# Storage jar, 0.5 litre

**Who and why**
- For home kitchens: coffee, tea, sugar and grain, opened several times a day.
- Loose lids get mislaid, and thin lids let coffee go stale. We want a jar that shuts airtight and keeps its lid.

**Goals**
- Holds at least 500 ml to the brim.
- Clear mouth of at least 65 mm, for a scoop.
- Lid stays attached in use, opens at least 120° and stays open by itself.
- Opens and shuts by hand, with no more than 40 N at the fingers.
- Lid comes off without tools for washing.
- Filled with water and turned over, it does not drip in 5 minutes.

**Limits**
- Shut: within 135 x 110 mm on the shelf and 140 mm high.
- Empty mass: 700 g at most.
- A full jar, up to 1.5 kg, may be picked up by its lid.
- Life: 10,000 closings, about five a day for five years.

**Environment and look**
- Washed in hot water and detergent, and often left wet. No rust.
- Glossy white, contents not on show, takes up no smells.
- Food-safe wherever food can touch it.
- Not for canning, pressure, ovens or microwaves.

**Must fit**
- The seal is a wear part. It must be the 68 x 94 x 3 mm flat jar ring that shops sell as a spare.

**Business**
- 200,000 a year.
- Factory cost: 3 euros complete, before packing.
- Processes and suppliers are open.

## Design

## What the seal asks for

The spare ring is the one fixed size, so the design grows from it. A dry-goods seal needs an unbroken line of contact, not high pressure. I put a ridge 1.6 mm wide and 0.7 mm high on the jar's rim, at 40 mm radius, near the middle of the ring. I want it to sink 0.5 mm into the 3 mm ring, a squeeze of 17%. The rest of the rim then stays 0.2 mm clear.

I estimate that a soft silicone ring, 30 Shore A, needs about 150 N for this. Along the ridge that is 150 / (2π x 40) = 0.6 N/mm. A plain flat rim would put about 5.3 mm of width under the ring, three times the area, and need far more force from the fingers.

Lifting a 1.5 kg jar by its lid takes only 15 N off those 150 N. The seal sizes the clamp, not the lifting.

## Where the ring hangs

The ring could sit round a lip on the jar. That lip would be 69 mm outside, and with 4 mm walls the mouth would be 61 mm, short of the 65 mm asked. So the ring hangs on the lid, round a hollow spigot. Its seat is 69 mm, which stretches the ring by 1.5%, and a slight bead keeps it on. The mouth can then be 75 mm, about 2.4 mm clear of the spigot all round.

## White glass for jar and lid

Polypropylene is light and cheap but takes up smells. Glazed stoneware strays more in firing than pressed glass, and the closure depends on the neck's diameter. I choose white opal glass, bought from a glassworks: the jar pressed and blown, the lid pressed, both annealed.

The jar is a slight barrel, 97 mm at its widest, with a 4 mm wall. The barrel holds π x 43.5² x 63 = 375 ml, the neck about 95 ml and the rounded bottom about 95 ml: 565 ml in all. A 5 mm wall would add about 60 g (24,000 mm² x 1 mm x 2.5 g/cm³) and use up nearly all of the mass limit.

Glass asks for rounded corners, an even wall and no mould seam across the ridge. It also strays by about 1% in size, so the closure must be springy.

## Holding a lid that must not get lost

A screw lid seals well but comes off in the hand at every opening. A wire bail that presses on the lid's centre squeezes evenly, but the lid is loose once the bail swings away, so it needs a hinge as well. I choose a hinge on one side and an over-centre latch on the other, each pulling down about half of the 150 N.

Riveted straps or moulded glass lugs could carry them. Straps add pieces and joining steps against the 3 euro aim, and lugs complicate the mould. A groove round each glass piece, with a wire band in it, needs no screws, rivets or glue. The jar's rim overhangs its groove, so the band cannot rise. The lid's band lies on a flat shelf.

## A latch that has to stretch

In the shut latch, the lever's pivot is 23.1 mm from the loop's seat on the lid, the lever's crank is 13.1 mm and the catch loop is 33.7 mm long. At dead centre the loop would have to span 23.1 + 13.1 = 36.2 mm. The missing 2.5 mm must come from the wires and the ring, so rigid parts would never pass.

Past dead centre, the loop's lower pivot moves on until the lever's coils rest on the jar, 9.2 mm inside the line. The pull now holds the lever shut. With 80 N in the loop and 6.3 mm of leverage, a finger 46 mm from the pivot needs 80 x 6.3 / 46 = 11 N to start it open. The handle hangs down beside the jar, which keeps the width within 135 mm, and its tip stands about 6 mm off the wall for a fingertip.

## One spring wire for five pieces

I estimate the pull at dead centre at 200 to 300 N, still to be tested. Each neck band eye then takes up to 150 N, about 10 mm out from the rim's shoulder. The section modulus of 2.3 mm wire is 1.19 mm³, so the stress reaches 150 x 10 / 1.19 = 1,260 MPa. Soft stainless wire would stay bent. Stainless spring wire 301 springs back from about 1,350 MPa and should resist rust in the sink. The 7% between the two is not yet proof: the pull is a guess, and the sum leaves out the bends and fatigue.

A 2.0 mm wire would have only (2.0 / 2.3)⁴ = 57% of the stiffness, and the clamping force would drop with it. So 2.3 mm serves all five pieces:

- **Neck band:** hinge pins at its ends, two eyes for the lever in its middle.
- **Keeper:** an oblong link that ties the neck band's ends together.
- **Lid band:** hooks at its ends, a nose for the loop in its middle.
- **Lever:** a long U with a coil in each leg.
- **Catch loop:** an inverted U over the nose.

At a million wire pieces a year, a CNC wire former makes all five from one coil stock without a press tool for each. It asks for a single continuous wire per piece, straights between bends, and coils whose pitch exceeds the wire. Most corners have about one wire diameter inside. Eyes, hooks and coils have 0.8, so that the joints stay small. All pieces are stress-relieved, tumbled and passivated.

The clamping force is bent in. The hinge pins are formed 16° low and the lever's eyes 13° low; closing the jar lifts them. Unlatched, the same preload stands the lid about 7° ajar.

## A lid that falls right back

There is no return spring. The lid swings past upright until its hooks meet the keeper at 223°, and its own weight keeps it there. For washing, the hooks are pinched together and slip off the pins.

At its farthest reach the lid brings the empty jar's centre of mass 34 mm off the axis, 66 mm above the table. A standing ring 77 mm wide would leave 38.5 - 34 = 4.5 mm, and the jar would tip on a slope of 4°. So the ring is 84 mm wide. That leaves 8 mm, or a slope of 7°, for a lid led back by hand.

## Order of assembly

1. Spread the neck band over the rim and seat it in the groove.
2. Pinch its legs in a fixture and slip the keeper over them.
3. Stretch the ring over the lid's spigot and spring the lid band into its groove.
4. With the lid half open, put one hook on its pin, then pinch the hooks for the other.
5. On the bench, spring the catch loop into the lever's coils.
6. Spring the lever's pins into the neck band's eyes.
7. Work the latch and leak-test samples.

## Check against the brief

- **Capacity:** met, 565 ml against 500 ml.
- **Mouth:** met, 75 mm against 65 mm.
- **Size shut:** met, 122 x 97 x 124 mm against 135 x 110 x 140 mm.
- **Mass:** 635 g; glass 1% oversize adds about 20 g, which makes 655 g against 700 g. To be weighed on samples.
- **Lid:** stays attached and opens 223° against 120°. Staying open is not met until the tipping described below is cured.
- **Lid off without tools:** pinched together by 3.5 mm, the hooks slip off one after the other; whether fingers can do it is not shown, and the pinching force is to be worked out and tested.
- **Finger force:** to be tested; I estimate 15 to 25 N against 40 N.
- **Lifting by the lid:** met, 15 N against 70 N at the weaker side.
- **No drips:** to be tested, also with groove and loop at their limits.
- **10,000 closings:** to be tested; the stress at dead centre leaves little margin. First the pull must be measured and the fatigue stress in the bends worked out; if it is too high, the latch must go less far past dead centre, which lowers the peak pull.
- **Spare ring:** met in size; sealing with harder ones is open.
- **Rust, smells, look and food safety:** materials chosen for them; to be confirmed on samples. Silicone can take up coffee's smell; if the ring does, it needs another rubber.
- **Cost:** not costed; glass, wire and assembly must be priced before release. One wire size, no fasteners and a stock ring serve it.

Weak spots, of which I accept all but the second:

- The squeeze depends on tolerances. A latch 0.5 mm long, or a neck groove 0.5 mm small, may leave only about 10% at the latch. The groove is ordered within 0.5 mm on diameter, and the loop is gauged to 0.3 mm.
- A harder spare ring of the same size is squeezed far less. The brief asks for the shops' ring, so ridge and preload must be worked out for the hardest one sold.
- The latch goes far past centre, so much of its peak pull is given back once shut.
- The 0.8-diameter bends are tight for spring wire, so each coil of stock needs a wrap test.
- With the lid right back, the nose is only about 2 mm above the table, and play can let it touch.

A worse one I do not accept either: an empty jar may still tip when the lid is let go from upright, and broken glass cuts. The lid then passes its farthest reach at speed and pulls outward at the hinge, 98 mm up, with about 3 N. That makes 3 x 98 = 294 N mm, against the 4.4 x 42 = 185 N mm of the jar's own weight. The 84 mm ring alone misses this need. A lighter lid or a drag in the hinge has to be worked out, and the model has neither. Before release the jar must pass a tipping test, empty, with the lid let fall back.

design.py (build123d, millimetres) builds the pieces and their assembly, and ends with product, the parts list, where each made piece names the folder of its shop programs. Its other words: bodies: what moves as one, the first standing still; joins: how the copies of a body hold; joints: a tree, each at 0 in the pose drawn; after: joints that move first; holds_by: the pair that keeps a setting, or hand, or load; flexible: thin and springy; stops: copies that meet at the end of a range; order: each copy with the way it comes from, and how far; show: about six seconds of the product at work; slack: loose by nature, but captive; bends: pressed aside as the other moves; yearly: how many are made in a year; spec: the ratings, loads, sizes and flows of such a product; turn: leaves its place by turning.

FILE: design.py
"""Storage jar of 0.5 litre with a wire bail clamp: hinge at -x, toggle latch at +x."""
from math import asin, atan2, cos, degrees, hypot, radians, sin, tan

from build123d import *


# Gasket: a stock jar ring, 68 x 94 x 3; drawn free, so its seat and the rim's ridge stand in it
GASKET_OD, GASKET_T = 94, 3
GASKET_ID = 68
SQUEEZE = 0.5  # the rim's ridge sinks this far into it under the wires' 150 N

# Jar
RIM_Z, RIM_R = 108, 47.5
NECK_Z, NECK_RING = 95.5, 45.7  # centre line of the neck band
BEAD_Z, BEAD_R = 89, 47
BELLY = [(44.5, 87), (48.5, 47), (47.3, 24)]  # radius and height at three places on the barrel
FOOT_R, PUSH_UP = 42, 1.5  # standing ring, wide enough for the open lid's reach, and hollow base
MOUTH_R, WALL, FLOOR_T = 37.5, 4, 5
RIDGE_R, RIDGE_W, RIDGE_H = 40, 1.6, 0.7  # sealing ridge on the rim, under the middle of the gasket
GROOVE_W, FLANK = 2.45, 12  # each band's groove: width at the wire, and degrees that a flank opens

# Lid: heights from the underside of its flange
LID_H, LID_R, FLANGE_R = 13.5, 45, 47.7
BAND_H, LID_RING = 7, 43.2  # centre line of the lid band
BORDER_R, DISH, CIRCLE_R, CIRCLE_DEPTH = 40.5, 0.7, 21.5, 0.6
SEAT_R, BARB = 34.5, 0.6  # seat and retaining bead for the 68 mm ring
SPIGOT_H, SPIGOT_T, CROWN_T = 6, 4, 3.5

# All wires: radii are those of the centre line
WIRE, CURL = 2.3, 3  # diameter; eyes, hooks and coils
BEND = 3.5  # corners: one wire diameter inside, for spring wire
RUN = 5  # from a ring or coil to its first corner
END_CHAMFER = 0.3
ROOM = 0.5  # between wires that pass each other
SEATED = WIRE + 0.05  # from a pin's centre to the wire that it bears on

# Neck band: rises are heights above its groove
HINGE_X, HINGE_Y, HINGE_STEP_X, HINGE_RISE, HINGE_PIN = -58.5, 14.7, -49, 2.5, 6.5
EYE_X, EYE_Y, EYE_RISE = 54.5, 8, 1.2  # centre of each eye
EYE_TOP, EYE_DROP = 7.5, 8.5  # its top and its front, from corner to corner
EYE_SLOPE = 6  # degrees; its top climbs outward, which seats the lever's pin in the round
EYE_RUN = 9  # from the ring to the foot of each eye's riser, which so clears the rim
BAR_X, BAR_Y, BAR_RISE = 49, 5, 1  # cross bar between the eyes; it turns off inside their risers

# Keeper: the band's legs splay beyond it, and so keep it at their root
KEEPER_X, KEEPER_Y = -50, 13.5  # just beyond the legs' step
KEEPER_GAP = 0.4
KEEPER_PULL = 0.2  # it is so much short at each end, and draws the band tight on the neck

# Lid band
HOOK_Y, HOOK_W, HOOK_TAIL, HOOK_CORNER = 11.2, 7.6, 13, 4
HOOK_LEAN, HOOK_CLOSE = 11, 3  # degrees from upright
NOSE_X, NOSE_Y, NOSE_TIP, NOSE_ROUND = 50.8, 9, 6.2, 5.3
NOSE_LIFT = 22  # degrees; the raised tip keeps the loop on

# Lever: its arms hang along -z from the pivot
ARM, PITCH = 13.3, 3
HANDLE, WAIST_Y, TIP, TIP_Y, TIP_ROUND = 23, 5, 13.5, 9, 6.5
SPLAY, TIP_BACK = 35, 24  # degrees from arm to handle, and from handle to tip
ARM_LEAN = 18.5  # degrees; shut, the coils rest on the jar, past dead centre
PIVOT_PIN = 9  # each pin still spans its eye with the lever pushed right to one side

# Catch loop
LOOP_X, KNEE, KNEE_H = 50.2, 1, 11
LOOP_PIN = 8

# Preloads: degrees that a bend is formed further than it sits. Shut, the hinge pulls 70 N and the latch 80 N
HINGE_FREE, EYE_FREE, LOOP_FREE = 16, 13, 6  # hinge pins and eyes are formed low, and the loop's pins tip upward
NECK_FREE, LID_FREE = -4, 6  # the neck band springs open to go over the rim; the lid band grips its groove
AJAR = 7  # degrees that the hinge's preload lifts the unlatched lid, give or take one

ACROSS, UP = Vector(0, 1, 0), Vector(0, 0, 1)
LID_Z = RIM_Z + GASKET_T - SQUEEZE
BAND_Z = LID_Z + BAND_H
ARM_Y = EYE_Y + BEND  # the eyes bear on the straight part of the pins
LOOP_Y = ARM_Y + WIRE + ROOM
HINGE = Vector(HINGE_X, 0, NECK_Z + HINGE_RISE)
PIVOT = Vector(EYE_X, 0, NECK_Z + EYE_RISE) + Vector(1, 0, 1).normalized() * (CURL - SEATED)
LOOP_PIVOT = PIVOT + Vector(-CURL, 0, -ARM).rotate(Axis.Y, ARM_LEAN) + UP * (CURL - SEATED)
LOOP_TOP = Vector(LOOP_X, 0, BAND_Z + WIRE) - LOOP_PIVOT


def way(angle):
    """Unit vector in the XZ plane, so many degrees from +x toward +z."""
    return Vector(cos(radians(angle)), 0, sin(radians(angle)))


def rounded(start, corners, end):
    """A run of a glass profile through corners (radius, height, rounding)."""
    return FilletPolyline(start, *[c[:2] for c in corners], end, radius=[c[2] for c in corners])


def flank(ring, radius):
    """How far a groove's flank lies above or below its band's centre line, at that radius."""
    return GROOVE_W / 2 + (radius - ring) * tan(radians(FLANK))


def make_jar():
    root, land, floor = NECK_RING - WIRE / 2, RIM_Z - RIDGE_H, PUSH_UP + FLOOR_T
    bead = [(BELLY[0][0] - 0.2, BEAD_Z - 0.5, 1), (BEAD_R, BEAD_Z + 0.5, 2), (BEAD_R, NECK_Z - flank(NECK_RING, BEAD_R), 1.5)]
    groove = [(root, NECK_Z + side * flank(NECK_RING, root), WIRE / 2) for side in (-1, 1)]
    rim = [(RIM_R, NECK_Z + flank(NECK_RING, RIM_R), 2.4), (RIM_R, land, 3.2)]
    with BuildPart() as jar:
        with BuildSketch(Plane.XZ):
            with BuildLine():
                barrel = ThreePointArc(*BELLY)
                inner = ThreePointArc(*[(r - WALL, z) for r, z in BELLY])
                heel = TangentArc(barrel @ 1, (FOOT_R + 2, 1.65), tangent=barrel % 1)
                TangentArc((FOOT_R, 0), heel @ 1, tangent=(1, 0))
                sump = Spline(inner @ 1, (FOOT_R - 2 * WALL, floor), tangents=[inner % 1, (-1, 0)])
                rounded((FOOT_R, 0), [(FOOT_R - 3, 0, 10), (FOOT_R - 9, PUSH_UP, 10)], (0, PUSH_UP))
                Polyline(sump @ 1, (0, floor), (0, PUSH_UP))
                neck = rounded(barrel @ 0, bead + groove + rim, (RIDGE_R + RIDGE_W / 2, land))
                seal = ThreePointArc(neck @ 1, (RIDGE_R, RIM_Z), (RIDGE_R - RIDGE_W / 2, land))
                rounded(seal @ 1, [(MOUTH_R, land, 1.5), (MOUTH_R, NECK_Z, 10)], inner @ 0)
            make_face()
        revolve(axis=Axis.Z)
    return jar.part


def make_lid():
    root, shelf, field = LID_RING - WIRE / 2, BAND_H - WIRE / 2, LID_H - DISH
    crown, hollow = field - CIRCLE_DEPTH, SEAT_R - SPIGOT_T
    top = [(CIRCLE_R - 0.4, crown, 0.5), (CIRCLE_R + 0.4, field, 0.5), (BORDER_R - 3, field, 4), (BORDER_R, LID_H, 4)]
    edge = [(LID_R, LID_H, 3), (LID_R, BAND_H + flank(LID_RING, LID_R), 1.4), (root, BAND_H + flank(LID_RING, root), WIRE / 2), (root, shelf, WIRE / 2),
            (FLANGE_R, shelf, 2.2), (FLANGE_R, 0, 1.2)]
    spigot = [(SEAT_R, 0, 0.8), (SEAT_R, -GASKET_T, 1), (SEAT_R + BARB, -GASKET_T - 0.8, 1.5), (SEAT_R, -SPIGOT_H, 1.5),
              (hollow + 0.5, -SPIGOT_H, 1.5), (hollow - 0.5, crown - CROWN_T, 3)]
    with BuildPart() as lid:
        with BuildSketch(Plane.XZ):
            with BuildLine():
                side = rounded((0, crown), top + edge + spigot, (0, crown - CROWN_T))
                Line(side @ 0, side @ 1)
            make_face()
        revolve(axis=Axis.Z)
    return lid.part


def make_gasket():
    with BuildPart() as gasket:
        with BuildSketch():
            Circle(GASKET_OD / 2)
            Circle(GASKET_ID / 2, mode=Mode.SUBTRACT)
        extrude(amount=GASKET_T)
    return gasket.part


def half_ring(radius, latch_y, hinge_y, latch_run=RUN):
    """One side of a band in its groove, and the two corners at which the wire leaves it."""
    start, end = (degrees(asin(y / hypot(radius, run)) + atan2(run, radius)) for y, run in ((latch_y, latch_run), (hinge_y, RUN)))
    ring = CenterArc((0, 0), radius, start, 180 - start - end)
    return ring, ring @ 0 - ring % 0 * latch_run, ring @ 1 + ring % 1 * RUN


def neck_band_path():
    """Hinge pins at its ends; two eyes for the lever, joined by a bar, in its middle."""
    pin = Vector(HINGE_X, HINGE_Y, HINGE_RISE)
    eye = Vector(EYE_X + CURL, EYE_Y, EYE_RISE + CURL * tan(radians(45 + EYE_SLOPE / 2)))
    bar = Vector(BAR_X, BAR_Y, BAR_RISE)
    with BuildLine() as path:
        ring, latch, hinge = half_ring(NECK_RING, EYE_Y, KEEPER_Y, EYE_RUN)
        FilletPolyline(ring @ 1, hinge, (HINGE_STEP_X, KEEPER_Y, HINGE_RISE), pin, pin - ACROSS * HINGE_PIN, radius=BEND)
        FilletPolyline(ring @ 0, latch, eye - way(EYE_SLOPE) * EYE_TOP, eye, eye - UP * EYE_DROP, bar, bar - ACROSS * BAR_Y, radius=[BEND, BEND, CURL, CURL, BEND])
        mirror(about=Plane.XZ)
    return path.wire()


def lid_band_path():
    """Hooks round the hinge pins at its ends; the nose in its middle."""
    drop = BAND_Z - HINGE.Z + SEATED
    heel = Vector(HINGE_X - HOOK_W / 2, HOOK_Y, -drop)
    toe = heel + way(0) * HOOK_W
    shoulder = heel + Vector(drop * tan(radians(HOOK_LEAN)), 0, drop)
    tip = Vector(NOSE_X, NOSE_Y) + way(NOSE_LIFT) * NOSE_TIP
    with BuildLine() as path:
        ring, latch, hinge = half_ring(LID_RING, NOSE_Y, HOOK_Y)
        FilletPolyline(ring @ 0, latch, (NOSE_X, NOSE_Y), tip, tip - ACROSS * NOSE_Y, radius=[BEND, BEND, NOSE_ROUND])
        FilletPolyline(ring @ 1, hinge, shoulder, heel, toe, toe + way(90 + HOOK_CLOSE) * HOOK_TAIL, radius=[BEND, HOOK_CORNER, CURL, CURL])
        mirror(about=Plane.XZ)
    return path.wire()


def keeper_path():
    """An oblong link, flat in XY, with its joint in the middle of one long side."""
    leg = KEEPER_Y + (HINGE_Y - KEEPER_Y) * (KEEPER_X - HINGE_STEP_X) / (HINGE_X - HINGE_STEP_X)
    with BuildLine() as path:
        end = JernArc((CURL, leg + WIRE - KEEPER_PULL - CURL), (0, 1), CURL, 180)
        Line((CURL, KEEPER_GAP / 2), end @ 0)
        Line(end @ 1, (-CURL, 0))
        mirror(about=Plane.XZ)
    return path.wire()


def lever_path():
    """On each side a pivot pin, an arm and a coil for the catch loop; then the handle with its round finger loop."""
    centre, wrap = Vector(-CURL, ARM_Y, -ARM), 360 - SPLAY
    turn = [centre + way(-angle) * CURL - ACROSS * PITCH * angle / 360 for angle in (wrap * k / 12 for k in range(13))]
    along = way(SPLAY - 90)
    with BuildLine() as path:
        FilletPolyline((0, ARM_Y - PIVOT_PIN, 0), (0, ARM_Y, 0), turn[0], radius=BEND)
        coil = Spline(turn, tangents=[-UP, along])
        waist = coil @ 1 + along * HANDLE + ACROSS * (WAIST_Y - turn[-1].Y)
        tip = waist + way(SPLAY - TIP_BACK - 90) * TIP + ACROSS * (TIP_Y - WAIST_Y)
        FilletPolyline(coil @ 1, coil @ 1 + along * RUN, waist, tip, tip - ACROSS * TIP_Y, radius=TIP_ROUND)
        mirror(about=Plane.XZ)
    return path.wire()


def catch_loop_path():
    """On each side a pin for the lever's coil and a leg with a slight knee; the bar over the nose in its middle."""
    knee = LOOP_TOP.normalized() * KNEE_H + Vector(KNEE, LOOP_Y)
    with BuildLine() as path:
        FilletPolyline((0, LOOP_Y - LOOP_PIN, 0), (0, LOOP_Y, 0), knee, LOOP_TOP + ACROSS * LOOP_Y, LOOP_TOP, radius=BEND)
        mirror(about=Plane.XZ)
    return path.wire()


def bent_wire(path, chamfered=True):
    with BuildPart() as wire:
        with BuildSketch(Plane(path @ 0, z_dir=path % 0)):
            Circle(WIRE / 2)
        sweep(path=path)
        if chamfered:
            chamfer(wire.faces().filter_by(GeomType.PLANE).edges(), END_CHAMFER)
    return wire.part


def make_neck_band():
    return bent_wire(neck_band_path())


def make_lid_band():
    return bent_wire(lid_band_path())


def make_keeper():
    return bent_wire(keeper_path(), chamfered=False)  # its ends cover each other


def make_lever():
    return bent_wire(lever_path())


def make_catch_loop():
    return bent_wire(catch_loop_path())


if __name__ == "__main__":
    assembly = Compound(children=[
        Location() * make_jar(),  # Jar-1
        Location((0, 0, NECK_Z)) * make_neck_band(),  # Neck band-1
        Location((KEEPER_X, 0, HINGE.Z), (0, 90, 0)) * make_keeper(),  # Keeper-1
        Location((0, 0, LID_Z)) * make_lid(),  # Lid-1
        Location((0, 0, LID_Z - GASKET_T)) * make_gasket(),  # Gasket-1
        Location((0, 0, BAND_Z)) * make_lid_band(),  # Lid band-1
        Location(PIVOT, (0, ARM_LEAN, 0)) * make_lever(),  # Lever-1
        Location(LOOP_PIVOT) * make_catch_loop(),  # Catch loop-1
    ])

STEEL = {"material": "stainless spring steel 301", "finish": "#968e76 stainless steel"}  # straw-tinted by its stress relief
GLASS = {"material": "glass", "finish": "glossy white"}  # pressed and blown to these profiles by a glassworks
# Degrees of lever and loop: the pull just gone; the lever right up and the loop over the nose; the loop thrown off
EASED, RAISED, THROWN_OFF = {"lever": 90, "loop": 57}, {"lever": 170, "loop": 136}, {"lever": 110, "loop": 150}
LID_OPEN = 223  # degrees at which the hooks' backs meet the keeper
product = {
    "name": "Clamp lid jar",
    "yearly": 200000,
    "pieces": {
        "Jar": {"bought": "opal glass jar 0.5 l with a grooved neck", **GLASS},
        "Lid": {"bought": "opal glass lid for a 68 x 94 ring", **GLASS},
        "Gasket": {"bought": "jar ring 68 x 94 x 3, food-grade silicone, 30 Shore A", "material": "silicone", "finish": "#d27a1c rubber"},
        "Neck band": {"folder": "neck_band", **STEEL, "flexible": True},
        "Lid band": {"folder": "lid_band", **STEEL, "flexible": True},
        "Keeper": {"folder": "keeper", **STEEL},
        "Lever": {"folder": "lever", **STEEL, "flexible": True},
        "Catch loop": {"folder": "catch_loop", **STEEL, "flexible": True},
    },
    "bodies": {"jar": ["Jar-1", "Neck band-1", "Keeper-1"], "lid": ["Lid-1", "Gasket-1", "Lid band-1"], "lever": ["Lever-1"], "loop": ["Catch loop-1"]},
    "joins": [
        ["Neck band-1", "Jar-1", "snap"],  # it lies on the groove's root under the rim's shoulder, and the keeper draws it tight there
        ["Keeper-1", "Neck band-1", "snap"],  # the splayed legs spring out in it, and the lid band's hooks bar its way off
        ["Lid band-1", "Lid-1", "snap"],  # sprung over the lid's lip, it grips the groove's root
        ["Gasket-1", "Lid-1", "snap"],  # stretched over the spigot's bead
    ],
    "joints": [  # each pivot is a wire end in a wider wire eye: drawn tight by the shut latch, loose once it is open
        # The lever runs from 0 to about 175, where it meets the nose; shut, the bands' pull holds it past dead centre
        {"name": "lever", "type": "hinge", "on": "jar", "moves": "lever", "at": PIVOT, "axis": [0, -1, 0], "slack": True, "holds_by": "hand"},
        {"name": "loop", "type": "hinge", "on": "lever", "moves": "loop", "at": LOOP_PIVOT, "axis": [0, 1, 0], "slack": True},
        # Shut, the loop holds the lid; unlatched, it stands ajar, within the loop's reach; swung right back, it rests on the keeper
        {"name": "lid", "type": "hinge", "on": "jar", "moves": "lid", "at": HINGE, "axis": [0, -1, 0], "slack": True, "holds_by": "hand",
         "range": [0, LID_OPEN], "after": THROWN_OFF},
    ],
    "stops": [
        {"joint": "lever", "at": 0, "between": ["Lever-1", "Jar-1"]},
        {"joint": "lid", "at": 0, "between": ["Gasket-1", "Jar-1"]},
        {"joint": "lid", "at": LID_OPEN, "between": ["Lid band-1", "Keeper-1"]},
    ],
    "bends": [["Lid band-1", "Catch loop-1"]],  # 2.5 mm at dead centre, shared by all the wires and the gasket
    "order": [
        {"put": ["Jar-1"]},
        {"put": ["Neck band-1"], "turn": {"at": [HINGE_STEP_X, 0, NECK_Z], "axis": [0, -1, 0], "angle": 30}, "from": [-1, 0, 1], "travel": 30},
        {"put": ["Keeper-1"], "from": [-1, 0, 0], "travel": 20},  # over the legs, pinched together
        {"group": "lid", "steps": [{"put": ["Lid-1"]}, {"put": ["Gasket-1"], "from": [0, 0, -1], "travel": 15},
                                   {"put": ["Lid band-1"], "turn": {"at": [-LID_RING, 0, BAND_Z], "axis": [0, -1, 0], "angle": 30}, "from": [-1, 0, 1], "travel": 40}]},
        # Lid half open: one hook goes onto its pin, and the hooks are pinched 3.5 mm for the other
        {"put": ["@lid"], "turn": {"at": HINGE, "axis": [0, -1, 0], "angle": 90}, "from": [-1, 0, 0], "travel": 20},
        # On the bench: one of the loop's pins goes into its coil, and the legs are sprung 6 mm for the other
        {"group": "latch", "steps": [{"put": ["Lever-1"]}, {"put": ["Catch loop-1"], "from": [-1, 0, 0], "travel": 15}]},
        # By hand: one of the lever's pins goes into its eye, and the arms are sprung 6 mm for the other
        {"put": ["@latch"], "from": [1, 0, 0], "travel": 30},
    ],
    "show": [
        {"move": EASED, "seconds": 0.7},
        {"move": {**RAISED, "lid": AJAR}, "seconds": 0.6},
        {"move": THROWN_OFF, "seconds": 0.6},
        {"move": {"lid": 125}, "seconds": 1.2},
        {"move": {"lid": AJAR}, "seconds": 1.2},
        {"move": RAISED, "seconds": 0.6},
        {"move": {**EASED, "lid": 0}, "seconds": 0.6},
        {"move": {"lever": 0, "loop": 0}, "seconds": 0.7},
    ],
    "spec": {"size": [122, 97, 124], "grams": 635},
}
